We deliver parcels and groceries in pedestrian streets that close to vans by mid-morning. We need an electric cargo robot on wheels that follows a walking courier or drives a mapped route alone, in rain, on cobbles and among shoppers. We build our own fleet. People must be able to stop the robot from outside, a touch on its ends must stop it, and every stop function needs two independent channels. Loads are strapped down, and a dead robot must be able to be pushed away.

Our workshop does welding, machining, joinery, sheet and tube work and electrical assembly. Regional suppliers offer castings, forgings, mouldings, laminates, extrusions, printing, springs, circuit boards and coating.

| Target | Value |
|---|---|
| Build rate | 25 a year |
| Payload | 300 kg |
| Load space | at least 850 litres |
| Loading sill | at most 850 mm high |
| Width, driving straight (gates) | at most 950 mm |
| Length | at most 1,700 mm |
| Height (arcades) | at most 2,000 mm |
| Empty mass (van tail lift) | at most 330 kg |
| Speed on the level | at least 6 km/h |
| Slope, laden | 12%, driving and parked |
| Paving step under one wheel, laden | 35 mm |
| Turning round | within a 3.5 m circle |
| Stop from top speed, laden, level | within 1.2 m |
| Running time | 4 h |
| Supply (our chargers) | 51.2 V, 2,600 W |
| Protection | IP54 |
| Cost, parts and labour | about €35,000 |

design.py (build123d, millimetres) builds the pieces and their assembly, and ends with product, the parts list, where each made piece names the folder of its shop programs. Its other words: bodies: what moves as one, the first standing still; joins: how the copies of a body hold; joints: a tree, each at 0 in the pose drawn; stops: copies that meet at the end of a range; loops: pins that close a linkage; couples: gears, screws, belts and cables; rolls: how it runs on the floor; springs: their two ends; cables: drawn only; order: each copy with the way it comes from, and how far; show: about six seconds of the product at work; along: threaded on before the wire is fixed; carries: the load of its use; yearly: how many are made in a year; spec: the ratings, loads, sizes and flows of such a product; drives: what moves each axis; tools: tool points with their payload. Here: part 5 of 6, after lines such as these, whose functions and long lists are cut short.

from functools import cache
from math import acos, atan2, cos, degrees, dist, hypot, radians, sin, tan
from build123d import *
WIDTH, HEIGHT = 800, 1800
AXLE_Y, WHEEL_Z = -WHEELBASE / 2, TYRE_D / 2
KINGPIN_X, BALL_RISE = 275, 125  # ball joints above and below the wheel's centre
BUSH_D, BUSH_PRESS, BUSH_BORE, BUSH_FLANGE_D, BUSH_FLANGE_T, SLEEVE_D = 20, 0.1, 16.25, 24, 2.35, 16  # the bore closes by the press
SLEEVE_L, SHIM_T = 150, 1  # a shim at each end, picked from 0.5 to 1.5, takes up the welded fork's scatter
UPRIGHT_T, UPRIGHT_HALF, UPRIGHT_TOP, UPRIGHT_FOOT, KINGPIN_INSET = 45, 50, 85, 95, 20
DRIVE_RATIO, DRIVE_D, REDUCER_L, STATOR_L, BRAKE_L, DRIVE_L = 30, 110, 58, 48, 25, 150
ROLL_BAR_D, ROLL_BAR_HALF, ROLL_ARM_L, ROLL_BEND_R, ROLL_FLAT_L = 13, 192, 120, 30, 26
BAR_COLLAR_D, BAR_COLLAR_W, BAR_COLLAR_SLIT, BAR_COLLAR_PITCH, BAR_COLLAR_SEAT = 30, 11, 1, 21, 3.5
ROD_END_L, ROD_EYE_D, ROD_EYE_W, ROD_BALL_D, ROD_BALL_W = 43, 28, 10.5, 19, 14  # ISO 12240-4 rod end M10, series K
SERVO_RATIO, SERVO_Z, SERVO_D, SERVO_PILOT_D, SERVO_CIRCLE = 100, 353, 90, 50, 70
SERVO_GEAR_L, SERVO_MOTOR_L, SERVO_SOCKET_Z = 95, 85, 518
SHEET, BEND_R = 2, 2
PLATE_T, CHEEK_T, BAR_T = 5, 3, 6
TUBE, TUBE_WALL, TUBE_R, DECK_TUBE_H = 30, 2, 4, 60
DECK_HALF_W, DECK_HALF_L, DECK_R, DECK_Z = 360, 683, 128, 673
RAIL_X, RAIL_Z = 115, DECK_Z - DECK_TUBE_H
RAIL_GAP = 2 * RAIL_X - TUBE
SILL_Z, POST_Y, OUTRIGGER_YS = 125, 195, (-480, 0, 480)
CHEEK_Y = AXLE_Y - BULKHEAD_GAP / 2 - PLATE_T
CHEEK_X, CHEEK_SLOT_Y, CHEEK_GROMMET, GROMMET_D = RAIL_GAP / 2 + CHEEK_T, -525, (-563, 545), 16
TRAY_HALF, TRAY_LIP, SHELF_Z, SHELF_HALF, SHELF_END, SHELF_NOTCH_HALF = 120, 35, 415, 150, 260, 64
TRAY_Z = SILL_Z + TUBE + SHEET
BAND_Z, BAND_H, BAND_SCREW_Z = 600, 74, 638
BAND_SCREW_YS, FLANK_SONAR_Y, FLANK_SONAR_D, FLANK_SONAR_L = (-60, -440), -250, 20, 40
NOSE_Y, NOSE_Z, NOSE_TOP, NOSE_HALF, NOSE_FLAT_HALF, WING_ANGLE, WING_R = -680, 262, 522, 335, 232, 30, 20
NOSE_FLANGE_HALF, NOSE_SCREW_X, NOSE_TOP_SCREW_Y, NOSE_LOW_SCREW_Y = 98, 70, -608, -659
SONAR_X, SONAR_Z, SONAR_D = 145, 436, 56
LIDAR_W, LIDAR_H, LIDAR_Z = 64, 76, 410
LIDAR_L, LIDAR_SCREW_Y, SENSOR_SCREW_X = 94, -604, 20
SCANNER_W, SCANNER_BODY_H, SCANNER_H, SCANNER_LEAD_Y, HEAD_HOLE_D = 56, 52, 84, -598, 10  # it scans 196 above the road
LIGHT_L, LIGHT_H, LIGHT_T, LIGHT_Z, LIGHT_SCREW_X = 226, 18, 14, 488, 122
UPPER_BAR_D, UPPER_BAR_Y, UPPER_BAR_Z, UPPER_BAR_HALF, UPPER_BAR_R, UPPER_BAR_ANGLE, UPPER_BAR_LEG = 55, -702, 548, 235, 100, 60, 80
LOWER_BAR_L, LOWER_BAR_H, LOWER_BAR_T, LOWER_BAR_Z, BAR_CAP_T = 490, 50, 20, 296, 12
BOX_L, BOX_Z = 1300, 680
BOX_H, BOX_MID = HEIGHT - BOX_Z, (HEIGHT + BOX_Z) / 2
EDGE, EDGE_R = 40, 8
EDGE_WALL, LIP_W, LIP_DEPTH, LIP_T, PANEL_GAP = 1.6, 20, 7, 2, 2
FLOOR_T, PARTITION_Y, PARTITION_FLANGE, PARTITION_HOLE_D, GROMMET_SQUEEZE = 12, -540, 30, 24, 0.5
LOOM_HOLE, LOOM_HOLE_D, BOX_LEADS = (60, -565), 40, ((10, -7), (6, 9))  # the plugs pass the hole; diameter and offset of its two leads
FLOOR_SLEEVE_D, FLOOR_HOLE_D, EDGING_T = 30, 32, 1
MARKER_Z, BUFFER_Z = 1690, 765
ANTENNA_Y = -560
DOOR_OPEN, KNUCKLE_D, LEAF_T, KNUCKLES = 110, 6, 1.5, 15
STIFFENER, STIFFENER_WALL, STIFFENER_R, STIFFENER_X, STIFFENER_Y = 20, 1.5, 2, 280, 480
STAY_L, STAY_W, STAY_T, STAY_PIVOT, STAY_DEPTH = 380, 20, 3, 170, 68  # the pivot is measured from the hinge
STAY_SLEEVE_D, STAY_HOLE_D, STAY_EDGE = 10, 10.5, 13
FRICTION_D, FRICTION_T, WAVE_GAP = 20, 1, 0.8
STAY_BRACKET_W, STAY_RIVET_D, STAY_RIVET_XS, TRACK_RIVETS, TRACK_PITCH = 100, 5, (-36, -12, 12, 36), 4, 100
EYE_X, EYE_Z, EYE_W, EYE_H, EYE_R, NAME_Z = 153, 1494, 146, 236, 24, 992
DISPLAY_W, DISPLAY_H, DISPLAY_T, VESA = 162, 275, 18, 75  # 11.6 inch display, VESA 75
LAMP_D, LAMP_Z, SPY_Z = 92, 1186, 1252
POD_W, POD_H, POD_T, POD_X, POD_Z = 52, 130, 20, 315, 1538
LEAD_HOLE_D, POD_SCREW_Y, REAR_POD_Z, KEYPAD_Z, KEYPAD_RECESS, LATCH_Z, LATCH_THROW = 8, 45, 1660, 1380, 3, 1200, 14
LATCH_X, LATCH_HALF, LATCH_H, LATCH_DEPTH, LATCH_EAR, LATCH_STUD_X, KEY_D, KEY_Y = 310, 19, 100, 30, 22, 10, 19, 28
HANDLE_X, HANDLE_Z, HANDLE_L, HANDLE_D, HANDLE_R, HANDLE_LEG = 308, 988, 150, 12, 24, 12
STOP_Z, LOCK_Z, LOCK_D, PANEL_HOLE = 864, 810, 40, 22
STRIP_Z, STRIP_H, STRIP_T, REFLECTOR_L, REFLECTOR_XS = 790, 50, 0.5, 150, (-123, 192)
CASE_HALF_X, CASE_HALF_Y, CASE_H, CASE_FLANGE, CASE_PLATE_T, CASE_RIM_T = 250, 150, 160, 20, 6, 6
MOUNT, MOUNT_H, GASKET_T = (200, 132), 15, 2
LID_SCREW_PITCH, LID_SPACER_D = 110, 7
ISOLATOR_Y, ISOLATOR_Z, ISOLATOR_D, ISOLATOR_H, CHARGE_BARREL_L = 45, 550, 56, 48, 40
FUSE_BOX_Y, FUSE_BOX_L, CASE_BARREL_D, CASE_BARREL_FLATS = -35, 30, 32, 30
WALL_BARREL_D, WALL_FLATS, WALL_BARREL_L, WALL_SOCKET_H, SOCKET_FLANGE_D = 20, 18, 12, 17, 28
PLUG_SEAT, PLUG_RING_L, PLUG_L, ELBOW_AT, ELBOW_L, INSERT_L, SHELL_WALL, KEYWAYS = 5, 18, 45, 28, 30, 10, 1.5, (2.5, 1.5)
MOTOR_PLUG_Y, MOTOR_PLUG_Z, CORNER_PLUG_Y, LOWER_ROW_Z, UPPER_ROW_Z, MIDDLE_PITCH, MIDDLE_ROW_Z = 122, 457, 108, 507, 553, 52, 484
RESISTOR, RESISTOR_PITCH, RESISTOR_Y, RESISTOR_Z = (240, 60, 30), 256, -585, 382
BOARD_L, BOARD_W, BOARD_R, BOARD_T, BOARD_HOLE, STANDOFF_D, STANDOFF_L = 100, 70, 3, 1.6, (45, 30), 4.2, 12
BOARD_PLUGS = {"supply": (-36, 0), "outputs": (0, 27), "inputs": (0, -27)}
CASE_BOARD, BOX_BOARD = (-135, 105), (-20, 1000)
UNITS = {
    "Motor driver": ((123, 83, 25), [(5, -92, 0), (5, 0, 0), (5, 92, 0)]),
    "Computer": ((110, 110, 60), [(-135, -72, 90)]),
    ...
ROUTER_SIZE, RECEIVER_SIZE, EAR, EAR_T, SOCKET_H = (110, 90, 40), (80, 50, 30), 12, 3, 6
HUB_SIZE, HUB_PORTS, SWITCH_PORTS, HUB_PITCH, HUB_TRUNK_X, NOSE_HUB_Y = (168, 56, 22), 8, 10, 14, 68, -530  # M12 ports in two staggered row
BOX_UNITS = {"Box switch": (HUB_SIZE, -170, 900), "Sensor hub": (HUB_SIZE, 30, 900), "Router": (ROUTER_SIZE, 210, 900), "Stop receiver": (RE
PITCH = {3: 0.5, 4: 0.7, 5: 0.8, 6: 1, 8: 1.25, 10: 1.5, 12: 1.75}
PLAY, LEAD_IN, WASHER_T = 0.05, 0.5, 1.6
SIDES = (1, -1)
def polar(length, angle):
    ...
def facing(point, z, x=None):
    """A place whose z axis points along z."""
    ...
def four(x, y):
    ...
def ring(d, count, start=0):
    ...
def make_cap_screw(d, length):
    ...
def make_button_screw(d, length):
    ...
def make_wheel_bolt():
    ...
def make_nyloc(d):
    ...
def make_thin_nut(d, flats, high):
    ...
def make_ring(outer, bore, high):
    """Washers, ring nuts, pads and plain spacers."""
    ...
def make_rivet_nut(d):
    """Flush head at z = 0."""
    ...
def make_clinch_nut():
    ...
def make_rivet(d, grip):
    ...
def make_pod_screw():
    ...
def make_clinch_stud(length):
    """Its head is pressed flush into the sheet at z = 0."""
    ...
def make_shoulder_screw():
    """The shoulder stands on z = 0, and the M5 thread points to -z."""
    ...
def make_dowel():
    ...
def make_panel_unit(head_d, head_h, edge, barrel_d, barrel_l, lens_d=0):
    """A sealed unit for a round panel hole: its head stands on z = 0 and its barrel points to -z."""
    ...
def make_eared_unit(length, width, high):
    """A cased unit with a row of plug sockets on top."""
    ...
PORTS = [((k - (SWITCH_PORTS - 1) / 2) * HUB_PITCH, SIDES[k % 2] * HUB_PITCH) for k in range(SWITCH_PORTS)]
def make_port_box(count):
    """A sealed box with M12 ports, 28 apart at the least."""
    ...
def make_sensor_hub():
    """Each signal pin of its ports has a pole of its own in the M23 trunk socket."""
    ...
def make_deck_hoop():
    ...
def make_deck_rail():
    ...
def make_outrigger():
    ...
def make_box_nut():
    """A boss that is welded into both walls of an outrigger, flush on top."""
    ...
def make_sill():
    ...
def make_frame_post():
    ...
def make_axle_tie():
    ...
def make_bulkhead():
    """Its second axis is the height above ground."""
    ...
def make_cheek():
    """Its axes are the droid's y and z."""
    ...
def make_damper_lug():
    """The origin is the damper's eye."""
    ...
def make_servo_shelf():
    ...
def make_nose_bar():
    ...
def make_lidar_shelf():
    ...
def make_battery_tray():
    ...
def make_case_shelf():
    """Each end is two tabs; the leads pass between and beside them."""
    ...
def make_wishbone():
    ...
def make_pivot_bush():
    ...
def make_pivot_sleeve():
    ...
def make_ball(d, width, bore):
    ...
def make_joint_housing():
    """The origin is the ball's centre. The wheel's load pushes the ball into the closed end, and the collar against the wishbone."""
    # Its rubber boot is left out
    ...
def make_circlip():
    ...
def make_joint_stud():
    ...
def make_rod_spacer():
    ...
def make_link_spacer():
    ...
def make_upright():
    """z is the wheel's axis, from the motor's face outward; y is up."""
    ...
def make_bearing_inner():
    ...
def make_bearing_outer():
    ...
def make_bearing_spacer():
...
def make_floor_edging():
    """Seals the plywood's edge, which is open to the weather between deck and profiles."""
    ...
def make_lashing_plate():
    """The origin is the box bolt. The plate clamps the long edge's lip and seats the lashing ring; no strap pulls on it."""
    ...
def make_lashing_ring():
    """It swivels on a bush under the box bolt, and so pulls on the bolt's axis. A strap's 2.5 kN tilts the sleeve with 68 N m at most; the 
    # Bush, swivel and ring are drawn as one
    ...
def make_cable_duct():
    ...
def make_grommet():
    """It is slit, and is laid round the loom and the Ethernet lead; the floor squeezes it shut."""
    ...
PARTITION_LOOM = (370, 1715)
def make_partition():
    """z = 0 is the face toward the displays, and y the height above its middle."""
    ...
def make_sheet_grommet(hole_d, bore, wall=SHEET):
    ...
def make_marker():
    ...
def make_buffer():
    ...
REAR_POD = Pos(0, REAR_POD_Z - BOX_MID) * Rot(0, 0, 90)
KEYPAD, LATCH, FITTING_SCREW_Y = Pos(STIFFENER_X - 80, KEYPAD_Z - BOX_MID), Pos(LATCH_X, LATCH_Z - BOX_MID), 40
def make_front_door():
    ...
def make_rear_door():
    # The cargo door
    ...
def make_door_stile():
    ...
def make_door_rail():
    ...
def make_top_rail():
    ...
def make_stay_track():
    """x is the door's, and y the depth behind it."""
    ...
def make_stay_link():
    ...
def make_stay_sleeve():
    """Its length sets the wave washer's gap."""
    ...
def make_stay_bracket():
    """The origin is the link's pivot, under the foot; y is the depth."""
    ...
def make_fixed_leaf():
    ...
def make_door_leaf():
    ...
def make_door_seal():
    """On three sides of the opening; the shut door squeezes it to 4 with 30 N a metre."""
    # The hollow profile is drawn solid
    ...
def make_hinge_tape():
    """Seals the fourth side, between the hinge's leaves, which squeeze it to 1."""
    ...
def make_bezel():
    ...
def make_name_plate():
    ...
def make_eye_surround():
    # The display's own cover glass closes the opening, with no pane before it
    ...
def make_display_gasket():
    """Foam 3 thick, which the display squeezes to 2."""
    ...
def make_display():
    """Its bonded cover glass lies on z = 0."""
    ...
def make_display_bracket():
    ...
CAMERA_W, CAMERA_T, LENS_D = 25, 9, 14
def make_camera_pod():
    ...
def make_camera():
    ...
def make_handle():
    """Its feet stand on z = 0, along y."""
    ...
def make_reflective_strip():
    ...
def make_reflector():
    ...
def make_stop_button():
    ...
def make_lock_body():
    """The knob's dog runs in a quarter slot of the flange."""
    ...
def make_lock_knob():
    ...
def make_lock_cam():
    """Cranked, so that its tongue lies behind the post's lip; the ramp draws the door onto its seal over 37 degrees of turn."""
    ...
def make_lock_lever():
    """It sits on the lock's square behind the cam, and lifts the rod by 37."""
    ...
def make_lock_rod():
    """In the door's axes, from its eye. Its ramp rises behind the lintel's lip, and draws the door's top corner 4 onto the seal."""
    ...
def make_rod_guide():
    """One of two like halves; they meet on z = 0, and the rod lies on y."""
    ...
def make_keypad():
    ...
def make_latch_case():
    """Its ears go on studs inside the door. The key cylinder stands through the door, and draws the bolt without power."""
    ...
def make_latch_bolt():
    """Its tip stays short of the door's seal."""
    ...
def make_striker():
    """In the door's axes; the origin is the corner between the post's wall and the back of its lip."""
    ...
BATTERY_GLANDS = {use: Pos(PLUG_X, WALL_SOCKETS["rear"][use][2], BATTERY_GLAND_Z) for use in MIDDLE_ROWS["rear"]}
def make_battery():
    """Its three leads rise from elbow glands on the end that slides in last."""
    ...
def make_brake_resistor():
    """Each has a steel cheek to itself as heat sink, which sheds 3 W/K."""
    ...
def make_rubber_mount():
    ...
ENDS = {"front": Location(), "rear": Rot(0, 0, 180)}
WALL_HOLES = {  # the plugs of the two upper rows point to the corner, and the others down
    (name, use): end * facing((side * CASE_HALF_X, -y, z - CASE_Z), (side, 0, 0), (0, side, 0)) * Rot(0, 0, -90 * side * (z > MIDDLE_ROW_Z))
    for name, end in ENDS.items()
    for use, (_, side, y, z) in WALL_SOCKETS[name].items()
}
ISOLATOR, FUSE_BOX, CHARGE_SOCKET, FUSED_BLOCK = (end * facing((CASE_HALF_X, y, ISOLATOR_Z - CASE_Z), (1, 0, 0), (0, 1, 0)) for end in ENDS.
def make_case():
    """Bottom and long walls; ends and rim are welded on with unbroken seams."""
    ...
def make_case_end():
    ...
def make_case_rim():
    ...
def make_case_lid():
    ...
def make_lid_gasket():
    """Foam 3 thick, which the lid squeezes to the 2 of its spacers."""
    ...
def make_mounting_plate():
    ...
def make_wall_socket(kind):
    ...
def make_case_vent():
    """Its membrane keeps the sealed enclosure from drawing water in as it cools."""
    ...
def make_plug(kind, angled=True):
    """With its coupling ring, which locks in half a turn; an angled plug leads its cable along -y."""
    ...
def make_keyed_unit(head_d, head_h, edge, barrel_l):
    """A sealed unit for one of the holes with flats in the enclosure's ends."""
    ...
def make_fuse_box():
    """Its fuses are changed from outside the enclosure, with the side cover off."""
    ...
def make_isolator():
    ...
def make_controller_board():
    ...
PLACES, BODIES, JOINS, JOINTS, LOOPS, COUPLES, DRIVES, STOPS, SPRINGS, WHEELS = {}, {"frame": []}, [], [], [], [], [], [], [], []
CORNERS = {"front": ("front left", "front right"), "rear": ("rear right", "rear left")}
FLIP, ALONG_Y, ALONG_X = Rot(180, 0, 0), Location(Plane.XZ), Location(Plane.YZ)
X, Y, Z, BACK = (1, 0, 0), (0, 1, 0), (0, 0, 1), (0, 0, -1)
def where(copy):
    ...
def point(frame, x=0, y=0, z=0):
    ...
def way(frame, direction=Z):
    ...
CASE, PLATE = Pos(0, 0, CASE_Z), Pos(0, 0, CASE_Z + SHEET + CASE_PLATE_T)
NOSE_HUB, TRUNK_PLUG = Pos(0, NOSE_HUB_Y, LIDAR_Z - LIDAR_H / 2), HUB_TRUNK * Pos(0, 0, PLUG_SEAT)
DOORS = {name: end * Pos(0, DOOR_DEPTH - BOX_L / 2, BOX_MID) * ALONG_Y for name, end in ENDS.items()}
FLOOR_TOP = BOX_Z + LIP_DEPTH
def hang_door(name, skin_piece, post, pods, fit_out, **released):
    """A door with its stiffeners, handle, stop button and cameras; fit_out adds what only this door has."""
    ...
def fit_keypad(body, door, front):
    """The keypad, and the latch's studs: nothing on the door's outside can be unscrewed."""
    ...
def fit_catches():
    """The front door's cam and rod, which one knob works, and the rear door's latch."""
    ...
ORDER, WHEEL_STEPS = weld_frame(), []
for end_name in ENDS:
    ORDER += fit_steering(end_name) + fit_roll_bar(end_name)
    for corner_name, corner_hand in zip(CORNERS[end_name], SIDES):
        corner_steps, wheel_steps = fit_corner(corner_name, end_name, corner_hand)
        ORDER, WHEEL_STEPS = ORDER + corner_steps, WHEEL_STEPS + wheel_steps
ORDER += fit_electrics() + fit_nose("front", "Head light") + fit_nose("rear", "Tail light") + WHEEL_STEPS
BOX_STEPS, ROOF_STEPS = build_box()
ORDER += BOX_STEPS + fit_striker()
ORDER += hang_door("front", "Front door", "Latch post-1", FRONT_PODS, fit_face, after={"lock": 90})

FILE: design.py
ORDER += hang_door("rear", "Rear door", "Strike post-1", [REAR_POD], fit_keypad, after={"latch": LATCH_THROW}) + fit_catches() + ROOF_STEPS


# Cables
# The plugs at the units, and the ties that hold the cables to frame, partition and doors every 150, are left out

CABLES, BEND, PLUG_H = [], 3.3, 8  # BEND is the least radius, in diameters


def via(frame, at, direction, body="frame"):
    return [body, point(frame, *at), way(frame, tuple(Vector(direction).normalized()))]


def laid(d, frame, *corners, body="frame"):
    """Straight runs from corner to corner, with a bend at each."""
    corners = [Vector(corner) for corner in corners]
    runs = [b - a for a, b in zip(corners, corners[1:])]
    through = [via(frame, corners[0], runs[0], body)]
    for corner, before, after in zip(corners[1:], runs, runs[1:]):
        reach = BEND * d * tan(radians(before.get_angle(after) / 2))
        through += [via(frame, corner - before.normalized() * reach, before, body), via(frame, corner + after.normalized() * reach, after, body)]
    return [*through, via(frame, corners[-1], runs[-1], body)]


def cable(d, *through, finish="black rubber"):
    CABLES.append({"d": d, "finish": finish, "through": list(through)})


def socket(frame, size, along_it=0, across=0):
    """A plug's place on top of a cased unit."""
    return frame * Pos(along_it, across, size[2] + SOCKET_H)


def unit_socket(piece, number=1, along_it=0, across=0):
    return socket(where(f"{piece}-{number}"), UNITS[piece][0], along_it, across)


def ports_of(copy):
    return [socket(where(copy), HUB_SIZE, *at) for at in PORTS]


def barrel_back(at, length, x=0, y=0):
    """A terminal on the inner end of a unit in the enclosure's wall."""
    return CASE * at * Pos(x, y, -length) * FLIP


def wall_back(name, use, x=0):
    return barrel_back(WALL_HOLES[name, use], WALL_BARREL_L, x)


ELBOW = facing((0, -ELBOW_L, ELBOW_AT), (0, -1, 0))


def wall_plug(name, use):
    """Where a cable leaves its plug outside the enclosure, seen from its own end of the droid."""
    return point(ENDS[name].inverse() * CASE * WALL_HOLES[name, use] * Pos(0, 0, PLUG_SEAT) * ELBOW)


def board_socket(number, plug, along_it=0):
    return where(f"Controller board-{number}") * Pos(*BOARD_PLUGS[plug], BOARD_T + PLUG_H) * Pos(along_it, 0)


def leaving(plug, body="frame"):
    return via(plug, (0, 0, 0), Z, body)


def entering(plug, body="frame"):
    return via(plug, (0, 0, 0), BACK, body)


def jumper(d, a, b, rise, finish="black rubber"):
    """An arch between two plugs that face the same way; its crown is rise above the higher one."""
    up = Vector(way(a))
    step = (b.position - a.position).dot(up)
    run = b.position - a.position - up * step
    crown = a.position + run / 2 + up * (max(step, 0) + rise)
    cable(d, leaving(a), via(Pos(crown), (0, 0, 0), tuple(run)), entering(b), finish=finish)


def bridge(d, a, b, rise, finish="black rubber"):
    """A jumper with straight legs and a level top, which clears what stands between the plugs."""
    up = Vector(way(a))
    step = (b.position - a.position).dot(up)
    tops = a.position + up * (max(step, 0) + rise), b.position + up * (max(-step, 0) + rise)
    cable(d, *laid(d, Location(), a.position, *tops, b.position), finish=finish)


RED, BLUE_CORE, GREY, YELLOW_CORE, ORANGE = (f"{colour} rubber" for colour in ("red", "blue", "grey", "yellow", "orange"))


def across_case(d, a, b, finish="black rubber", high=118):
    """From one terminal to another, over the units."""
    run = b.position - a.position
    middle = a.position + run / 2
    cable(d, leaving(a), via(Pos(middle.X, middle.Y, PLATE.position.Z + high), (0, 0, 0), (run.X, run.Y, 0)), entering(b), finish=finish)


def from_wall(d, terminal, plug, level, finish="black rubber"):
    """From a socket in the enclosure's end to a level above the units, and down into a plug. It climbs upright where there is room for two bends, and else aslant."""
    start, end, inward = terminal.position, plug.position, Vector(way(terminal))
    rise = level - start.Z
    upright = rise > 2.5 * BEND * d and start.Z < MIDDLE_ROW_Z
    knee = start + inward * (BEND * d + 4 if upright else 2 * d)
    climb = [knee, knee + inward * abs(rise) * (not upright) + Vector(0, 0, rise)] if abs(rise) > 1 else [start + inward * 50]
    cable(d, *laid(d, Location(), start, *climb, (end.X, end.Y, level), end), finish=finish)


LOW_RUN, MIDDLE_RUN, HIGH_RUN = 528, 540, UPPER_ROW_Z  # heights of the runs in the enclosure


def wire_power():
    isolator, charger = (lambda x, at=at, length=length: barrel_back(at, length, x) for at, length in ((ISOLATOR, 50), (CHARGE_SOCKET, CHARGE_BARREL_L)))
    fuses, branches = ([barrel_back(at, FUSE_BOX_L, x, y) for x, y in ring(20, 6)] for at in (FUSE_BOX, FUSED_BLOCK))
    bus = [unit_socket("Bus bar", 1, x) for x in range(-32, 33, 9)]
    for use, d, finish in (("plus", 8, RED), ("minus", 8, BLUE_CORE), ("data", 5, GREY)):
        gland, plug = Pos(0, 0, TRAY_Z + ELBOW_L) * BATTERY_GLANDS[use], wall_plug("rear", use)
        bow = via(gland, (-14, 0, (plug[2] - gland.position.Z) / 2), Z)  # slack, to draw the plug off
        cable(d, leaving(gland), bow, via(ENDS["rear"], plug, Z), finish=finish)
    pole, switch = wall_back("rear", "plus").position, isolator(8).position
    cable(6, *laid(6, Location(), pole, pole - (12, 0, 0), (175, pole.Y, MIDDLE_RUN), (175, switch.Y, switch.Z), switch), finish=RED)
    pole, bar = wall_back("rear", "minus").position, bus[7].position
    cable(6, *laid(6, Location(), pole, pole - (12, 0, 0), bar + (0, 0, 34), bar), finish=BLUE_CORE)
    jumper(6, isolator(-8), fuses[0], 30, RED)
    cable(6, leaving(fuses[2]), entering(unit_socket("Contactor", 1, -12)), finish=RED)
    jumper(6, unit_socket("Contactor", 1, 12), unit_socket("Contactor", 2, -12), 32, RED)
    across_case(6, unit_socket("Contactor", 2, 12), branches[1], RED)
    jumper(3, unit_socket("Contactor", 2, -4), unit_socket("Precharge unit", 1, -13), 25, RED)
    jumper(3, unit_socket("Precharge unit", 1, 13), unit_socket("Contactor", 2, 4), 25, RED)
    across_case(4.5, charger(-5), fuses[1], RED, 132)
    from_wall(4.5, charger(5), bus[6], LOW_RUN, BLUE_CORE)
    loads = [[unit_socket("Motor driver", number, x) for x in (10, 18)] for number in (1, 2, 3)] + [[unit_socket("Brake chopper", 1, x) for x in (7, 21)]]
    for (plus, minus), fuse, back, rise in zip(loads, branches[2:], (*bus[1:4], bus[0]), (45, 45, 45, 24)):
        across_case(4.5, fuse, plus, RED, 105)
        bridge(4.5, back, minus, rise, BLUE_CORE)
    for piece, fuse, back in zip(("Converter 24 V", "Converter 12 V"), fuses[3:], bus[4:]):
        from_wall(3.5, fuse, unit_socket(piece, 1, -20), fuse.position.Z - 18, RED)
        bridge(3.5, back, unit_socket(piece, 1, -14), 45, BLUE_CORE)
    for name, x in zip(ENDS, (-21, -7)):
        from_wall(5, wall_back(name, "resistor", -3), unit_socket("Brake chopper", 1, x), LOW_RUN, ORANGE)
    bridge(5, unit_socket("Converter 12 V", 1, 0), unit_socket("Computer", 1, 30), 22)
    bridge(4, unit_socket("Converter 24 V", 1, 26), unit_socket("Safety controller", 1, -32, -4), 15)
    bridge(5, unit_socket("Converter 24 V", 1, 20), board_socket(1, "supply", 0), 45)
    bridge(4, unit_socket("Converter 24 V", 1, -2), unit_socket("Ethernet switch", 1, -30), 45)


def wire_control():
    safety, terminal, monitor, inputs = (lambda x, y=0, piece=piece: unit_socket(piece, 1, x, y) for piece in ("Safety controller", "Loom terminal", "Motion monitor", "Input module"))
    for number in (1, 2, 3):
        jumper(4, safety(10 * number, 4), unit_socket("Motor driver", number, -14, 4), 30, YELLOW_CORE)  # safe torque off
        jumper(4, safety(10 * number, -4), unit_socket("Motor driver", number, -14, -4), 38, YELLOW_CORE)  # quick stop
    for number, driver in ((1, 1), (2, 3)):
        jumper(4, safety(-8 * number, 4), unit_socket("Contactor", number), 45, YELLOW_CORE)
        jumper(4, safety(10 * number - 5, 0), unit_socket("Motor driver", driver, -22, 4), 45)  # brakes
        bridge(4, unit_socket("Motor driver", driver, -22, -4), board_socket(1, "inputs", 15 * number - 22), 52)  # switches of the release levers
    jumper(4, safety(-24, 4), unit_socket("Precharge unit"), 45, YELLOW_CORE)
    bridge(5, board_socket(1, "outputs", -10), safety(-32, 4), 50)
    from_wall(4, wall_back("rear", "data"), unit_socket("Computer", 1, -20), MIDDLE_RUN, GREY)
    row = [unit_socket("Computer", 1, 18), *(unit_socket("Motor driver", number, -30, y) for number in (1, 2, 3) for y in (-4, 4)), safety(-8, -4), safety(-16, -4)]
    row += [board_socket(1, "supply") * Pos(0, y) for y in (-5, 5)] + [inputs(-21, -3), inputs(-21, 3), terminal(-8)]
    for a, b in zip(row[::2], row[1::2]):
        bridge(4, a, b, 55, GREY)
    for x, source, rise, finish in ((-32, unit_socket("Converter 24 V", 1, -8), 45, RED), (-24, safety(0), 50, YELLOW_CORE), (-16, board_socket(1, "outputs", 20), 55, GREY)):
        bridge(4, source, terminal(x), rise, finish)
    bridge(5, inputs(-14), terminal(0), 50)  # 24 V, and the eight ultrasonic sensors
    for name, x in zip(ENDS, (14, 21)):
        from_wall(3, wall_back(name, "resistor", 4), inputs(x), LOW_RUN)  # thermal switches
    from_wall(3, barrel_back(CHARGE_SOCKET, CHARGE_BARREL_L, 0, -8), inputs(7), LOW_RUN)  # the charging socket's pilot contacts
    encoders = [(name, use) for use in ("motor 2", "motor 1", "servo") for name in ENDS]
    for k, (name, use) in enumerate(encoders):
        from_wall(4, wall_back(name, use, 6), monitor(8 * k - 32), HIGH_RUN + 22, YELLOW_CORE)
    bridge(4, unit_socket("Tilt sensor"), monitor(16), 50, YELLOW_CORE)
    bridge(4, monitor(24), safety(25), 18, YELLOW_CORE)  # 24 V, and the monitor's trip and standstill signals
    bridge(4, monitor(32), terminal(8), 18, YELLOW_CORE)  # the scanners' field select
    jumper(5, unit_socket("Computer", 1, -10), unit_socket("Ethernet switch", 1, -15), 55, GREY)
    for k, (name, use, level) in enumerate((("front", "network", LOW_RUN), ("front", "lidar", HIGH_RUN), ("rear", "lidar", HIGH_RUN))):
        from_wall(5, wall_back(name, use), unit_socket("Ethernet switch", 1, 15 * k), level, GREY)
    for k, (name, use) in enumerate((("front", "nose"), ("front", "box"), ("rear", "nose"))):
        from_wall(6, wall_back(name, use), terminal(16 + 8 * k), MIDDLE_RUN)


# Outside, the leads of the upper plugs run between the enclosure and the frame's posts, and those of the lower ones under the shelf
ALLEY_Y, UNDER_SHELF, OVER_SERVO = -CASE_HALF_Y - 18, SHELF_Z - 18, SERVO_Z + SERVO_TOP + 30


def wire_end(name):
    """Gear motors, servo, brake resistors, and the leads to the sensors of one nose."""
    end, number = ENDS[name], list(ENDS).index(name) + 1
    driver_top, (cheek_y, window_z) = unit_socket("Motor driver").position.Z, CHEEK_GROMMET

    def through_alley(use, x, z, shift=0):
        px, py, pz = wall_plug(name, use)
        return (px, py, pz + shift), (px, ALLEY_Y, pz + shift), (x, ALLEY_Y, z)

    for corner, side, use in zip(CORNERS[name], SIDES, ("motor 1", "motor 2")):
        x, plug = side * 36, (side * (KINGPIN_X - KINGPIN_INSET - REDUCER_L - STATOR_L / 2), AXLE_Y + DRIVE_D / 2 + DRIVE_SOCKET_L, WHEEL_Z)
        from_wall(8, wall_back(name, use, -1), end * Pos(x, UNITS["Motor driver"][1][0][1], driver_top), MIDDLE_RUN, ORANGE)
        (px, py, pz), level, drop = wall_plug(name, use), UNDER_SHELF - 11, -POST_Y - 12
        tied = laid(10, end, (px, py, pz), (px, py, level), (x, py, level), (x, drop, level), (x, drop, WHEEL_Z - 15))
        slack = via(end, (x + side * 42, -POST_Y - 25, WHEEL_Z - 62), (side, -0.3, 0))  # it hangs free below the shelf, for lock and bump
        cable(10, *tied, slack, via(end, plug, (0, -1, 0), f"{corner} upright"), finish=ORANGE)
    from_wall(7, wall_back(name, "servo"), unit_socket("Motor driver", 2, 18 + 10 * number), HIGH_RUN, ORANGE)
    cable(9, *laid(9, end, *through_alley("servo", -26, OVER_SERVO), (-26, -POST_Y - TUBE, OVER_SERVO)), via(end, (0, AXLE_Y + 54, SERVO_SOCKET_Z), (0, -1, 0)), finish=ORANGE)
    for side in SIDES:
        x, out = 4 * side - 48, side * (CHEEK_X + RESISTOR[2] - 9)
        cable(6, *laid(6, end, *through_alley("resistor", x, window_z + 3 * side, 3 * side), (x, cheek_y, window_z), (out, cheek_y, window_z), (out, cheek_y, RESISTOR_Z + RESISTOR[0] / 2)), finish=ORANGE)

    spot = [(x, NOSE_HUB_Y + y, NOSE_HUB.position.Z + HUB_SIZE[2] + SOCKET_H) for x, y in PORTS]
    cable(9, *laid(9, end, *through_alley("nose", 48, window_z), (48, CHEEK_Y, window_z), (HUB_TRUNK_X, NOSE_HUB_Y, window_z), point(NOSE_HUB * TRUNK_PLUG, z=PLUG_L)))
    drop, lidar = cheek_y + 8, (20, NOSE_Y - 3 + LIDAR_L, LIDAR_Z + 25)
    cable(6, *laid(6, end, *through_alley("lidar", lidar[0], OVER_SERVO), (lidar[0], drop, OVER_SERVO), (lidar[0], drop, lidar[2]), lidar), finish=GREY)
    cable(4, via(end, spot[3], Z), via(end, (0, NOSE_TOP_SCREW_Y, LIGHT_Z), (0, -1, 0)), via(end, (0, NOSE_Y, LIGHT_Z), (0, -1, 0)))
    x, y, _ = spot[5]
    cable(4, *laid(4, end, spot[5], (x, y, UPPER_BAR_Z + 23), (x, UPPER_BAR_Y + 14, UPPER_BAR_Z + 23)))
    behind, grommet = NOSE_HUB_Y + HUB_SIZE[1] / 2 + 13, [tuple((PAN_GROMMET * Pos(0, 0, z)).position) for z in (90, -24)]
    scanner = [*grommet, (0, NOSE_LOW_SCREW_Y + SCANNER_W / 2, grommet[1][2])]
    strip = [(0, NOSE_TOP_SCREW_Y, LOWER_BAR_Z + 20), (0, NOSE_LOW_SCREW_Y, LOWER_BAR_Z), (0, NOSE_Y - LOWER_BAR_T, LOWER_BAR_Z)]
    for (x, y, z), low, onward in ((spot[2], LOWER_BAR_Z + 20, strip), (spot[4], LOWER_BAR_Z + 30, scanner)):
        cable(4, *laid(4, end, (x, y, z), (x, y, z + 16), (x, behind, z + 16), (x, behind, low), *onward))
    for side, sonar, flank in zip(SIDES, (spot[7], spot[1]), (spot[6], spot[0])):
        level, beside, back = SONAR_Z + 20, side * (SONAR_X + 20), NOSE_Y + 30
        cable(4, *laid(4, end, sonar, (*sonar[:2], level), (beside, CHEEK_SLOT_Y - 13, level), (beside, RESISTOR_Y, SONAR_Z), (side * SONAR_X, back + 20, SONAR_Z), (side * SONAR_X, back, SONAR_Z)))
        under_deck = [via(end, (side * 250, y, z), Y) for y, z in ((OUTRIGGER_YS[0], RAIL_Z - 10), (AXLE_Y + 60, BAND_SCREW_Z))]
        slot = laid(4, end, flank, (*flank[:2], level), (side * RAIL_GAP / 2, flank[1], level))
        cable(4, *slot, *under_deck, via(end, (side * (DECK_HALF_W + SHEET - FLANK_SONAR_L), FLANK_SONAR_Y, BAND_SCREW_Z), (side, 0, 0)))


TRUNK_Y, FLAT_ON_DOOR, BOW_H = PARTITION_Y - 45, -13, 300
BOWS = {"front": (-290, -45, -40), "rear": (-330, -28, 40)}  # x, depth and upright run of the leads' bow on each door; the rear one keeps out of the cargo's way
BELLIES = {"front": 90, "rear": 60}  # how far the leads' slack stands aside with the door shut


def wire_box():
    """The loom and the Ethernet lead from the chassis, and the leads to antenna, doors and markers."""
    hub, switch = ports_of("Sensor hub-3"), ports_of("Box switch-1")
    router, receiver = ([socket(where(f"{piece}-1"), BOX_UNITS[piece][0], x) for x in (-22, 0, 22)] for piece in ("Router", "Stop receiver"))
    trunk, port = (where("Sensor hub-3") * TRUNK_PLUG * ELBOW).position, switch[9].position
    onward = [trunk - (0, 0, 50), trunk], [(port.X, TRUNK_Y - 8, FLOOR_TOP + 50), (port.X, TRUNK_Y - 8, port.Z), port]
    for use, (d, shift), corners, finish in zip(("box", "network"), BOX_LEADS, onward, ("black rubber", GREY)):
        (px, py, pz), rise, high, hole = wall_plug("front", use), -POST_Y - 3, OVER_SERVO + 20, (LOOM_HOLE[0], LOOM_HOLE[1] + shift)
        below = (px, py, pz), (px, py, UNDER_SHELF), (shift, py, UNDER_SHELF), (shift, rise, UNDER_SHELF), (shift, rise, high), (shift, CHEEK_Y, high)
        cable(d, *laid(d, Location(), *below, (*hole, high), (*hole, FLOOR_TOP + 50), *corners), finish=finish)
    for a, b in ((hub[0], switch[8]), (hub[6], receiver[0]), (hub[2], board_socket(2, "supply") * Pos(0, -4))):
        jumper(5, a, b, 24)
    for a, b, rise in ((hub[7], router[0], 28), (switch[7], router[1], 36)):
        bridge(5, a, b, rise)

    def lead(plug, *corners):
        start = plug.position
        return [start, (start.X, min(TRUNK_Y, start.Y - 15), start.Z), *corners]

    stud = HEIGHT + SHEET - 14
    for plug, x, y in ((router[2], 3, -10), (receiver[1], -3, 0)):
        start = lead(plug)
        rising = [(start[1][0], start[1][1], MARKER_Z - 150 + y), (x, ANTENNA_Y, MARKER_Z + y), (x, ANTENNA_Y, stud)]
        cable(4, *laid(4, Location(), *start, *rising))

    def on_door(name, high, x, z, depth):
        """From the bow beside the hinge to a unit's back, or to its edge if the unit lies flat on the door."""
        bow, trunk, run = BOWS[name]
        turn, back = max(x, bow + 30), min(trunk, depth - 16)
        corners = [(bow, high + run, trunk), (bow, high, trunk), (turn, high, trunk)]
        if depth == FLAT_ON_DOOR:
            corners += [(x, (high + z) / 2, trunk), (x, (high + 3 * z) / 4, depth), (x, z, depth)]
        else:
            corners += [(turn, z, back)] * (turn != x) + [(x, z, back), (x, z, depth)]
        return laid(4, DOORS[name] * Pos(0, -BOX_MID), *corners, body=f"{name} door")

    def over_hinge(name, fixed, moving):
        """Between its last tie on the frame and its first on the door a lead hangs in a belly, which the opening door draws out."""
        (_, last_tie, heading), (_, first_tie, _) = fixed[-1], moving[0]
        belly = (Vector(last_tie) + Vector(first_tie)) / 2 + Vector(way(DOORS[name], X)) * BELLIES[name]
        cable(4, *fixed, via(Location(), belly, heading), *moving)

    camera_back, stop = SHEET + POD_T - 4 - CAMERA_T, (HANDLE_X, STOP_Z, SHEET - 40)
    front = [*((side * EYE_X, EYE_Z - DISPLAY_H / 2, FLAT_ON_DOOR) for side in SIDES), *((side * POD_X, POD_Z, camera_back) for side in SIDES), (0, SPY_Z, SHEET - 24), stop, (0, LAMP_Z, SHEET - 30)]
    for k, (plug, unit) in enumerate(zip([*switch[:5], hub[3], board_socket(2, "outputs", -20)], front)):
        low, bow = STRIP_Z + 5 * k, BOWS["front"][0]
        over_hinge("front", laid(4, Location(), *lead(plug, (plug.position.X, TRUNK_Y, low), (bow, TRUNK_Y, low), (bow, TRUNK_Y, low + 40))), on_door("front", low + BOW_H, *unit))

    def to_rear(plug, k):
        """Up the partition, through its grommet and along the duct."""
        x, z = (middle + offset for middle, offset in zip(PARTITION_LOOM, polar(5, 360 * k / 7)))
        level = BOX_BOARD[1] + 70 + 5 * k
        return lead(plug, (plug.position.X, TRUNK_Y, level), (x, TRUNK_Y, level), (x, TRUNK_Y, z), (x, -TRUNK_Y, z))

    rear = [(0, REAR_POD_Z, camera_back), stop, (KEYPAD.position.X, KEYPAD_Z, SHEET + KEYPAD_RECESS), *((LATCH_X + x, LATCH_Z + LATCH_H / 2, FLAT_ON_DOOR) for x in (-3, 3))]
    for k, (plug, unit) in enumerate(zip([switch[6], hub[4], board_socket(2, "supply") * Pos(0, 4), board_socket(2, "outputs", 20), board_socket(2, "inputs")], rear)):
        corners, high = to_rear(plug, k), MARKER_Z - 40 - 5 * k
        corners += [(corners[-1][0], -TRUNK_Y, high), (-BOWS["rear"][0], -TRUNK_Y + 8, high - 60), (-BOWS["rear"][0], -TRUNK_Y + 8, high - 90)]
        over_hinge("rear", laid(4, Location(), *corners), on_door("rear", high - BOW_H, *unit))
    for k, (sx, sy) in enumerate(four(1, 1)):
        plug, x, y = board_socket(2, "outputs", 8 * k - 12), sx * (WIDTH / 2 - EDGE - 14), sy * (BOX_L / 2 - EDGE / 2 - 2)
        level, lintel = BOX_BOARD[1] + 60, HEIGHT - EDGE / 2 - 5
        corners = to_rear(plug, 5 + k // 2) if sy > 0 else lead(plug, (plug.position.X, TRUNK_Y, level), (x, TRUNK_Y, level))
        if sy > 0 and sx < 0:
            corners += [(-x, -TRUNK_Y, corners[-1][2]), (-x, -TRUNK_Y, lintel), (x, -TRUNK_Y, lintel)]
        elif sy > 0:
            corners += [(corners[-1][0], -TRUNK_Y, MARKER_Z)]
        cable(3, *laid(3, Location(), *corners, (x, -sy * TRUNK_Y, MARKER_Z), (x, y, MARKER_Z), (sx * WIDTH / 2, y, MARKER_Z)))


wire_power()
wire_control()
wire_end("front")
wire_end("rear")
wire_box()


def copies(piece, shape):
    return [at * shape for at in PLACES[piece]]


if __name__ == "__main__":
    assembly = Compound(children=[
        *copies("Deck rail", make_deck_rail()),  # Deck rail
        *copies("Outrigger", make_outrigger()),  # Outrigger
        *copies("Deck hoop", make_deck_hoop()),  # Deck hoop
        *copies("Sill", make_sill()),  # Sill
        *copies("Frame post", make_frame_post()),  # Frame post
        *copies("Axle tie", make_axle_tie()),  # Axle tie
        *copies("Bulkhead", make_bulkhead()),  # Bulkhead
        *copies("Cheek", make_cheek()),  # Cheek
        *copies("Damper lug", make_damper_lug()),  # Damper lug
        *copies("Servo shelf", make_servo_shelf()),  # Servo shelf
        *copies("Nose bar", make_nose_bar()),  # Nose bar
        *copies("Lidar shelf", make_lidar_shelf()),  # Lidar shelf
        *copies("Battery tray", make_battery_tray()),  # Battery tray
        *copies("Case shelf", make_case_shelf()),  # Case shelf
        *copies("Rivet nut", make_rivet_nut(6)),  # Rivet nut
        *copies("Box nut", make_box_nut()),  # Box nut
        *copies("Saddle nut", make_rivet_nut(8)),  # Saddle nut
        *copies("Dowel", make_dowel()),  # Dowel
        *copies("Servo reducer", make_servo_reducer()),  # Servo reducer
        *copies("Servo output", make_servo_output()),  # Servo output
        *copies("Servo stator", make_servo_stator()),  # Servo stator
        *copies("Servo rotor", make_servo_rotor()),  # Servo rotor
        *copies("Servo encoder", make_servo_encoder()),  # Servo encoder
        *copies("Servo brake", make_servo_brake()),  # Servo brake
        *copies("Servo screw", make_cap_screw(8, 20)),  # Servo screw
        *copies("Crank", make_crank()),  # Crank
        *copies("Crank washer", make_ring(30, 6.6, 2)),  # Crank washer
        *copies("Crank screw", make_cap_screw(6, 16)),  # Crank screw
        *copies("Pinch bolt", make_cap_screw(8, 40)),  # Pinch bolt
        *copies("Tie rod", make_tie_rod()),  # Tie rod
        *copies("Tie rod nut", make_thin_nut(10, 16, 5)),  # Tie rod nut
        *copies("Rod end", make_rod_end()),  # Rod end
        *copies("Rod end ball", make_ball(ROD_BALL_D, ROD_BALL_W, 10 + PLAY)),  # Rod end ball
        *copies("Rod spacer", make_rod_spacer()),  # Rod spacer
        *copies("Crank bolt", make_cap_screw(10, 45)),  # Crank bolt
        *copies("Steering bolt", make_cap_screw(10, 50)),  # Steering bolt
        *copies("Steering nut", make_nyloc(10)),  # Steering nut
        *copies("Steering arm", make_steering_arm()),  # Steering arm
        *copies("Steering arm screw", make_button_screw(8, 25)),  # Steering arm screw
        *copies("Wishbone", make_wishbone()),  # Wishbone
        *copies("Pivot bush", make_pivot_bush()),  # Pivot bush
        *copies("Pivot sleeve", make_pivot_sleeve()),  # Pivot sleeve
        *copies("Pivot shim", make_ring(BUSH_FLANGE_D, 10.5, SHIM_T)),  # Pivot shim
        *copies("Pivot bolt", make_cap_screw(10, 180)),  # Pivot bolt
        *copies("Pivot nut", make_nyloc(10)),  # Pivot nut
        *copies("Joint housing", make_joint_housing()),  # Joint housing
        *copies("Joint stud", make_joint_stud()),  # Joint stud
        *copies("Circlip", make_circlip()),  # Circlip
        *copies("Upright", make_upright()),  # Upright
        *copies("Bearing outer", make_bearing_outer()),  # Bearing outer
        *copies("Bearing inner", make_bearing_inner()),  # Bearing inner
        *copies("Bearing spacer", make_bearing_spacer()),  # Bearing spacer
        *copies("Hub", make_hub()),  # Hub
        *copies("Hub nut", make_hub_nut()),  # Hub nut
        *copies("Drive reducer", make_drive_reducer()),  # Drive reducer
        *copies("Drive output", make_drive_output()),  # Drive output
        *copies("Drive stator", make_drive_stator()),  # Drive stator
        *copies("Drive rotor", make_drive_rotor()),  # Drive rotor
        *copies("Brake", make_brake()),  # Brake
        *copies("Encoder", make_encoder()),  # Encoder
        *copies("Drive cover", make_drive_cover()),  # Drive cover
        *copies("Release lever", make_release_lever()),  # Release lever
        *copies("Drive screw", make_cap_screw(8, 45)),  # Drive screw
        *copies("Rim", make_rim()),  # Rim
        *copies("Tyre", make_tyre()),  # Tyre
        *copies("Wheel bolt", make_wheel_bolt()),  # Wheel bolt
        *copies("Damper body", make_damper_body()),  # Damper body
        *copies("Damper rod", make_damper_rod()),  # Damper rod
        *copies("Spring", make_spring()),  # Spring
        *copies("Spring collar", make_spring_collar()),  # Spring collar
        *copies("Lock ring", make_lock_ring()),  # Lock ring
        *copies("Damper bolt", make_cap_screw(10, 50)),  # Damper bolt
        *copies("Foot bolt", make_cap_screw(10, 110)),  # Foot bolt
        *copies("Link bolt", make_cap_screw(10, 40)),  # Link bolt
        *copies("Damper nut", make_nyloc(10)),  # Damper nut
        *copies("Roll bar", make_roll_bar()),  # Roll bar
        *copies("Roll clamp", make_roll_clamp()),  # Roll clamp
        *copies("Roll saddle", make_roll_saddle()),  # Roll saddle
        *copies("Clamp screw", make_cap_screw(8, 20)),  # Clamp screw
        *copies("Collar base", make_bar_collar(False)),  # Collar base
        *copies("Collar cap", make_bar_collar(True)),  # Collar cap
        *copies("Collar screw", make_cap_screw(4, 10)),  # Collar screw
        *copies("Roll link", make_roll_link()),  # Roll link
        *copies("Link ball", make_ball(ROD_BALL_D, ROD_BALL_W, 10 + PLAY)),  # Link ball
        *copies("Link spacer", make_link_spacer()),  # Link spacer
        *copies("Battery", make_battery()),  # Battery
        *copies("Battery screw", make_button_screw(8, 16)),  # Battery screw
        *copies("Case", make_case()),  # Case
        *copies("Case end", make_case_end()),  # Case end
        *copies("Case rim", make_case_rim()),  # Case rim
        *copies("Case lid", make_case_lid()),  # Case lid
        *copies("Lid gasket", make_lid_gasket()),  # Lid gasket
        *copies("Lid spacer", make_ring(LID_SPACER_D, 4.3, GASKET_T)),  # Lid spacer
        *copies("Lid screw", make_button_screw(4, 10)),  # Lid screw
        *copies("Clinch nut", make_clinch_nut()),  # Clinch nut
        *copies("Mounting plate", make_mounting_plate()),  # Mounting plate
        *copies("Rubber mount", make_rubber_mount()),  # Rubber mount
        *copies("Mount nut", make_nyloc(8)),  # Mount nut
        *copies("Mount screw", make_button_screw(8, 10)),  # Mount screw
        *copies("Motor driver", make_eared_unit(*UNITS["Motor driver"][0])),  # Motor driver
        *copies("Computer", make_eared_unit(*UNITS["Computer"][0])),  # Computer
        *copies("Safety controller", make_eared_unit(*UNITS["Safety controller"][0])),  # Safety controller
        *copies("Motion monitor", make_eared_unit(*UNITS["Motion monitor"][0])),  # Motion monitor
        *copies("Tilt sensor", make_eared_unit(*UNITS["Tilt sensor"][0])),  # Tilt sensor
        *copies("Input module", make_eared_unit(*UNITS["Input module"][0])),  # Input module
        *copies("Converter 24 V", make_eared_unit(*UNITS["Converter 24 V"][0])),  # Converter 24 V
        *copies("Converter 12 V", make_eared_unit(*UNITS["Converter 12 V"][0])),  # Converter 12 V
        *copies("Fused block", make_fuse_box()),  # Fused block
        *copies("Bus bar", make_eared_unit(*UNITS["Bus bar"][0])),  # Bus bar
        *copies("Contactor", make_eared_unit(*UNITS["Contactor"][0])),  # Contactor
        *copies("Fuse", make_fuse_box()),  # Fuse
        *copies("Brake chopper", make_eared_unit(*UNITS["Brake chopper"][0])),  # Brake chopper
        *copies("Brake resistor", make_brake_resistor()),  # Brake resistor
        *copies("Cheek grommet", make_sheet_grommet(GROMMET_D, 6.5, CHEEK_T)),  # Cheek grommet
        *copies("Ethernet switch", make_eared_unit(*UNITS["Ethernet switch"][0])),  # Ethernet switch
        *copies("Precharge unit", make_eared_unit(*UNITS["Precharge unit"][0])),  # Precharge unit

        *copies("Loom terminal", make_eared_unit(*UNITS["Loom terminal"][0])),  # Loom terminal
        *copies("Router", make_eared_unit(*ROUTER_SIZE)),  # Router
        *copies("Stop receiver", make_eared_unit(*RECEIVER_SIZE)),  # Stop receiver
        *copies("Sensor hub", make_sensor_hub()),  # Sensor hub
        *copies("Box switch", make_port_box(SWITCH_PORTS)),  # Box switch
        *copies("Unit screw", make_cap_screw(4, 8)),  # Unit screw
        *copies("Controller board", make_controller_board()),  # Controller board
        *copies("Standoff", make_ring(STANDOFF_D, 3, STANDOFF_L)),  # Standoff
        *copies("Board screw", make_button_screw(3, 6)),  # Board screw
        *copies("Motor socket", make_wall_socket("motor")),  # Motor socket
        *copies("Motor plug", make_plug("motor")),  # Motor plug
        *copies("Resistor socket", make_wall_socket("resistor")),  # Resistor socket
        *copies("Resistor plug", make_plug("resistor")),  # Resistor plug
        *copies("Servo socket", make_wall_socket("servo")),  # Servo socket
        *copies("Servo plug", make_plug("servo")),  # Servo plug
        *copies("Wall socket", make_wall_socket("loom")),  # Wall socket
        *copies("Angled plug", make_plug("loom")),  # Angled plug
        *copies("Box socket", make_wall_socket("box")),  # Box socket
        *copies("Box plug", make_plug("box")),  # Box plug
        *copies("Pole socket", make_wall_socket("plus")),  # Pole socket
        *copies("Pole plug", make_plug("plus")),  # Pole plug
        *copies("Minus socket", make_wall_socket("minus")),  # Minus socket
        *copies("Minus plug", make_plug("minus")),  # Minus plug
        *copies("Network socket", make_wall_socket("network")),  # Network socket
        *copies("Network plug", make_plug("network")),  # Network plug
        *copies("Data socket", make_wall_socket("data")),  # Data socket
        *copies("Data plug", make_plug("data")),  # Data plug
        *copies("Straight plug", make_plug("loom", False)),  # Straight plug
        *copies("Case vent", make_case_vent()),  # Case vent
        *copies("Gland nut", make_thin_nut(WALL_BARREL_D, 26, 5)),  # Gland nut
        *copies("Isolator", make_isolator()),  # Isolator
        *copies("Charge socket", make_keyed_unit(ISOLATOR_D, ISOLATOR_H, 4, CHARGE_BARREL_L)),  # Charge socket
        *copies("Barrel nut", make_thin_nut(CASE_BARREL_D, 40, 6)),  # Barrel nut
        *copies("Side cover", make_side_cover()),  # Side cover
        *copies("Cover screw", make_button_screw(6, 16)),  # Cover screw
        *copies("Belly pan", make_belly_pan()),  # Belly pan
        *copies("Pan grommet", make_sheet_grommet(GROMMET_D, 4.5)),  # Pan grommet
        *copies("Band", make_band()),  # Band
        *copies("Flank sonar", make_panel_unit(26, 2, 1, FLANK_SONAR_D, FLANK_SONAR_L)),  # Flank sonar
        *copies("Nose", make_nose()),  # Nose
        *copies("Nose screw", make_button_screw(6, 10)),  # Nose screw
        *copies("Low nose screw", make_button_screw(6, 12)),  # Low nose screw
        *copies("Nose sonar", make_panel_unit(SONAR_D, 7, 4, 30, 30, 26)),  # Nose sonar
        *copies("Sonar nut", make_thin_nut(30, 36, 5)),  # Sonar nut
        *copies("Head light", make_light_bar()),  # Head light
        *copies("Tail light", make_light_bar()),  # Tail light
        *copies("Light cap", make_light_cap()),  # Light cap
        *copies("Light screw", make_button_screw(4, 12)),  # Light screw
        *copies("Lidar", make_lidar()),  # Lidar
        *copies("Lidar screw", make_cap_screw(4, 12)),  # Lidar screw
        *copies("Scanner", make_scanner()),  # Scanner
        *copies("Scanner bracket", make_scanner_bracket()),  # Scanner bracket
        *copies("Scanner screw", make_button_screw(4, 8)),  # Scanner screw
        *copies("Scanner guard", make_scanner_guard()),  # Scanner guard
        *copies("Guard screw", make_cap_screw(8, 20)),  # Guard screw
        *copies("Upper bar", make_upper_bar()),  # Upper bar
        *copies("Safety edge", make_safety_edge()),  # Safety edge
        *copies("Bar tab", make_bar_tab()),  # Bar tab
        *copies("Bar plug", make_bar_plug()),  # Bar plug
        *copies("Bar pad", make_bar_pad()),  # Bar pad
        *copies("Tab bolt", make_cap_screw(8, 25)),  # Tab bolt
        *copies("Tab nut", make_nyloc(8)),  # Tab nut
        *copies("Lower bar", make_lower_bar()),  # Lower bar
        *copies("Bar cap", make_bar_cap()),  # Bar cap
        *copies("Bar screw", make_button_screw(6, 16)),  # Bar screw
        *copies("Contact strip", make_contact_strip()),  # Contact strip
        *copies("Deck", make_deck()),  # Deck
        *copies("Floor", make_floor()),  # Floor
        *copies("Floor edging", make_floor_edging()),  # Floor edging
        *copies("Floor sleeve", make_ring(FLOOR_SLEEVE_D, 10.5, FLOOR_T + LIP_T)),  # Floor sleeve
        *copies("Lashing plate", make_lashing_plate()),  # Lashing plate
        *copies("Lashing ring", make_lashing_ring()),  # Lashing ring
        *copies("Box bolt", make_cap_screw(10, 55)),  # Box bolt
        *copies("Grommet", make_grommet()),  # Grommet
        *copies("Loom grommet", make_sheet_grommet(PARTITION_HOLE_D, 16)),  # Loom grommet
        *copies("Post grommet", make_sheet_grommet(MARKER_HOLE_D, 3.5, EDGE_WALL)),  # Post grommet
        *copies("Long edge", make_long_edge()),  # Long edge
        *copies("Cross edge", make_cross_edge()),  # Cross edge
        *copies("Lintel", make_lintel()),  # Lintel
        *copies("Hinge post", make_hinge_post()),  # Hinge post
        *copies("Latch post", make_latch_post()),  # Latch post
        *copies("Strike post", make_strike_post()),  # Strike post
        *copies("Striker", make_striker()),  # Striker
        *copies("Sill guard", make_sill_guard()),  # Sill guard
        *copies("Box corner", make_box_corner()),  # Box corner
        *copies("Side panel", make_side_panel()),  # Side panel
        *copies("Roof", make_roof()),  # Roof
        *copies("Roof bow", make_roof_bow()),  # Roof bow
        *copies("Partition", make_partition()),  # Partition
        *copies("Partition rib", make_partition_rib()),  # Partition rib
        *copies("Cable duct", make_cable_duct()),  # Cable duct
        *copies("Marker", make_marker()),  # Marker
        *copies("Buffer", make_buffer()),  # Buffer
        *copies("Antenna", make_panel_unit(60, 9, 6, 16, 14)),  # Antenna
        *copies("Antenna nut", make_thin_nut(16, 22, 5)),  # Antenna nut
        *copies("Front door", make_front_door()),  # Front door
        *copies("Rear door", make_rear_door()),  # Rear door
        *copies("Door stile", make_door_stile()),  # Door stile
        *copies("Door rail", make_door_rail()),  # Door rail
        *copies("Top rail", make_top_rail()),  # Top rail
        *copies("Stay track", make_stay_track()),  # Stay track
        *copies("Stay link", make_stay_link()),  # Stay link
        *copies("Stay bracket", make_stay_bracket()),  # Stay bracket
        *copies("Stay sleeve", make_stay_sleeve()),  # Stay sleeve
        *copies("Friction washer", make_ring(FRICTION_D, STAY_HOLE_D, FRICTION_T)),  # Friction washer
        *copies("Wave washer", make_ring(FRICTION_D, STAY_HOLE_D, 0.5)),  # Wave washer
        *copies("Wide washer", make_ring(18, 6.4, WASHER_T)),  # Wide washer
        *copies("Stay screw", make_button_screw(6, 20)),  # Stay screw
        *copies("Stay nut", make_nyloc(6)),  # Stay nut
        *copies("Bracket rivet", make_rivet(STAY_RIVET_D, STAY_T + EDGE_WALL)),  # Bracket rivet
        *copies("Track rivet", make_rivet(STAY_RIVET_D, STAY_T + STIFFENER_WALL)),  # Track rivet
        *copies("Fixed leaf", make_fixed_leaf()),  # Fixed leaf
        *copies("Door leaf", make_door_leaf()),  # Door leaf
        *copies("Post rivet", make_rivet(3, LEAF_T + LIP_T)),  # Post rivet
        *copies("Door rivet", make_rivet(3, LEAF_T + SHEET)),  # Door rivet
        *copies("Door seal", make_door_seal()),  # Door seal
        *copies("Hinge tape", make_hinge_tape()),  # Hinge tape
        *copies("Bezel", make_bezel()),  # Bezel
        *copies("Eye surround", make_eye_surround()),  # Eye surround
        *copies("Name plate", make_name_plate()),  # Name plate
        *copies("Bezel screw", make_button_screw(4, 10)),  # Bezel screw
        *copies("Display gasket", make_display_gasket()),  # Display gasket
        *copies("Display", make_display()),  # Display
        *copies("Display bracket", make_display_bracket()),  # Display bracket
        *copies("Bracket screw", make_button_screw(4, 12)),  # Bracket screw
        *copies("Display screw", make_button_screw(4, 8)),  # Display screw
        *copies("Centre lamp", make_panel_unit(LAMP_D, 18, 14, 40, 30)),  # Centre lamp
        *copies("Lamp nut", make_ring(52, 40, 6)),  # Lamp nut
        *copies("Follow camera", make_panel_unit(18, 5, 2, 12, 24, 8)),  # Follow camera
        *copies("Camera nut", make_thin_nut(12, 17, 4)),  # Camera nut
        *copies("Lead grommet", make_sheet_grommet(LEAD_HOLE_D, 4.5)),  # Lead grommet
        *copies("Camera pod", make_camera_pod()),  # Camera pod
        *copies("Camera", make_camera()),  # Camera
        *copies("Pod screw", make_pod_screw()),  # Pod screw
        *copies("Handle", make_handle()),  # Handle
        *copies("Handle screw", make_button_screw(5, 10)),  # Handle screw
        *copies("Reflective strip", make_reflective_strip()),  # Reflective strip
        *copies("Reflector", make_reflector()),  # Reflector
        *copies("Stop button", make_stop_button()),  # Stop button
        *copies("Panel nut", make_thin_nut(PANEL_HOLE, 27, 4)),  # Panel nut
        *copies("Lock body", make_lock_body()),  # Lock body
        *copies("Lock knob", make_lock_knob()),  # Lock knob
        *copies("Lock cam", make_lock_cam()),  # Lock cam
        *copies("Cam screw", make_button_screw(6, 12)),  # Cam screw
        *copies("Lock lever", make_lock_lever()),  # Lock lever
        *copies("Lock rod", make_lock_rod()),  # Lock rod
        *copies("Rod screw", make_shoulder_screw()),  # Rod screw
        *copies("Rod guide", make_rod_guide()),  # Rod guide
        *copies("Guide stud", make_clinch_stud(30)),  # Guide stud
        *copies("Keypad", make_keypad()),  # Keypad
        *copies("Latch case", make_latch_case()),  # Latch case
        *copies("Latch bolt", make_latch_bolt()),  # Latch bolt
        *copies("Latch stud", make_clinch_stud(12)),  # Latch stud
        *copies("Latch nut", make_nyloc(5)),  # Latch nut
        *copies("Fitting screw", make_button_screw(4, 8)),  # Fitting screw
    ])


def made(folder, material, finish, **more):
    return {"folder": folder, "material": material, "finish": finish, **more}


def bought(name, finish, material, grams, *threads, **more):
    return {"bought": name, "finish": finish, "material": material, "grams": grams, **({"threads": list(threads)} if threads else {}), **more}


def standard(name, finish="stainless steel"):
    return {"bought": name, "finish": finish}


def thread(male, d, z0, z1, at=(0, 0), pitch=None):
    return {"male": male, "d": d, "pitch": pitch or PITCH.get(d, 1.5), "from": [*at, z0], "to": [*at, z1]}


def tapped_holes(d, z0, z1, spots):
    return [thread(False, d, z0, z1, at) for at in spots]


def over_cobble(lifted=None):
    return {f"{corner} suspension": 14 * (corner == lifted) for pair in CORNERS.values() for corner in pair}


STEEL, S355, ALLOY = "mild steel S235", "structural steel S355", "alloy steel 42CrMo4"
SHEET_ALU, ALU, PROFILE = "aluminium 5052-H32", "aluminium 6061-T6", "aluminium 6063-T6"
BLACK, GRAPHITE, YELLOW, BLUE, BRIGHT, DARK = "#1c1c1e paint", "#3a3a3e paint", "#fbb608 paint", "#24508f paint", "anodised aluminium", "#202022 plastic"
GEAR_MOTOR = "planetary gearbox motor 48 V 500 W brushless, 30:1, 60 N m, with two-channel safety encoder and 24 V spring brake 3 N m with switched hand release, IP65"
SERVO = "planetary gearbox servo motor 48 V 200 W brushless, 100:1, 120 N m, with two-channel absolute output encoder and 24 V spring brake 1.5 N m with hand release by hexagon key 6, IP65"
DAMPER = "coil-over damper 240 x 60 with bump and rebound stops, M36x1.5 body"
WHEEL = "cast wheel 14 x 2.75, PCD 4 x 100, with tubeless tyre 100/70-14"
HINGE = "continuous (piano) hinge, stainless, cut to length"
SAFETY_EDGE = "pressure-sensitive safety edge 24 V, two channels, trips in 4 with 15 of overtravel, self-adhesive, made to length"
BALL_JOINT = "load-carrying suspension ball joint, press-in housing 30, stud M12, 10 kN along the stud, sealed"
BAR_MOUNT = f"anti-roll bar mount {ROLL_BAR_D}"
BAR_COLLAR = f"two-piece clamp collar {ROLL_BAR_D} x {BAR_COLLAR_D} x {BAR_COLLAR_W}"
LOCK = "quarter-turn cam lock 22, flats 20, with keyed wing knob and detent, IP65"
LATCH_UNIT = "motor-driven slam latch 24 V 12 W, 100 N, with sprung bolt, closed switch, inside release and key override"
BARREL_THREAD = thread(True, WALL_BARREL_D, 0, -WALL_BARREL_L)
INSERTS = {  # what each kind of connector carries, its finish and material, and the grams of socket and plug
    "motor": ("hybrid, 4 poles 30 A and 16 for signals", "nickel", "zinc", 45, 90),
    "resistor": ("4 poles 30 A and 4 for signals", "nickel", "zinc", 45, 90),
    "servo": ("hybrid, 4 poles 14 A and 10 for signals and brake", "nickel", "zinc", 35, 50),
    "loom": ("26 poles 7 A", "nickel", "zinc", 45, 90),
    "box": ("26 poles 7 A", "nickel", "zinc", 45, 90),
    "plus": ("single-pole battery terminal 120 A", "#c0281e plastic", "brass and plastic", 45, 60),
    "minus": ("single-pole battery terminal 120 A", DARK, "brass and plastic", 45, 60),
    "network": ("X-coded, four screened pairs", "nickel", "zinc", 30, 30),
    "data": ("A-coded, 5 poles", "nickel", "zinc", 30, 30),
}
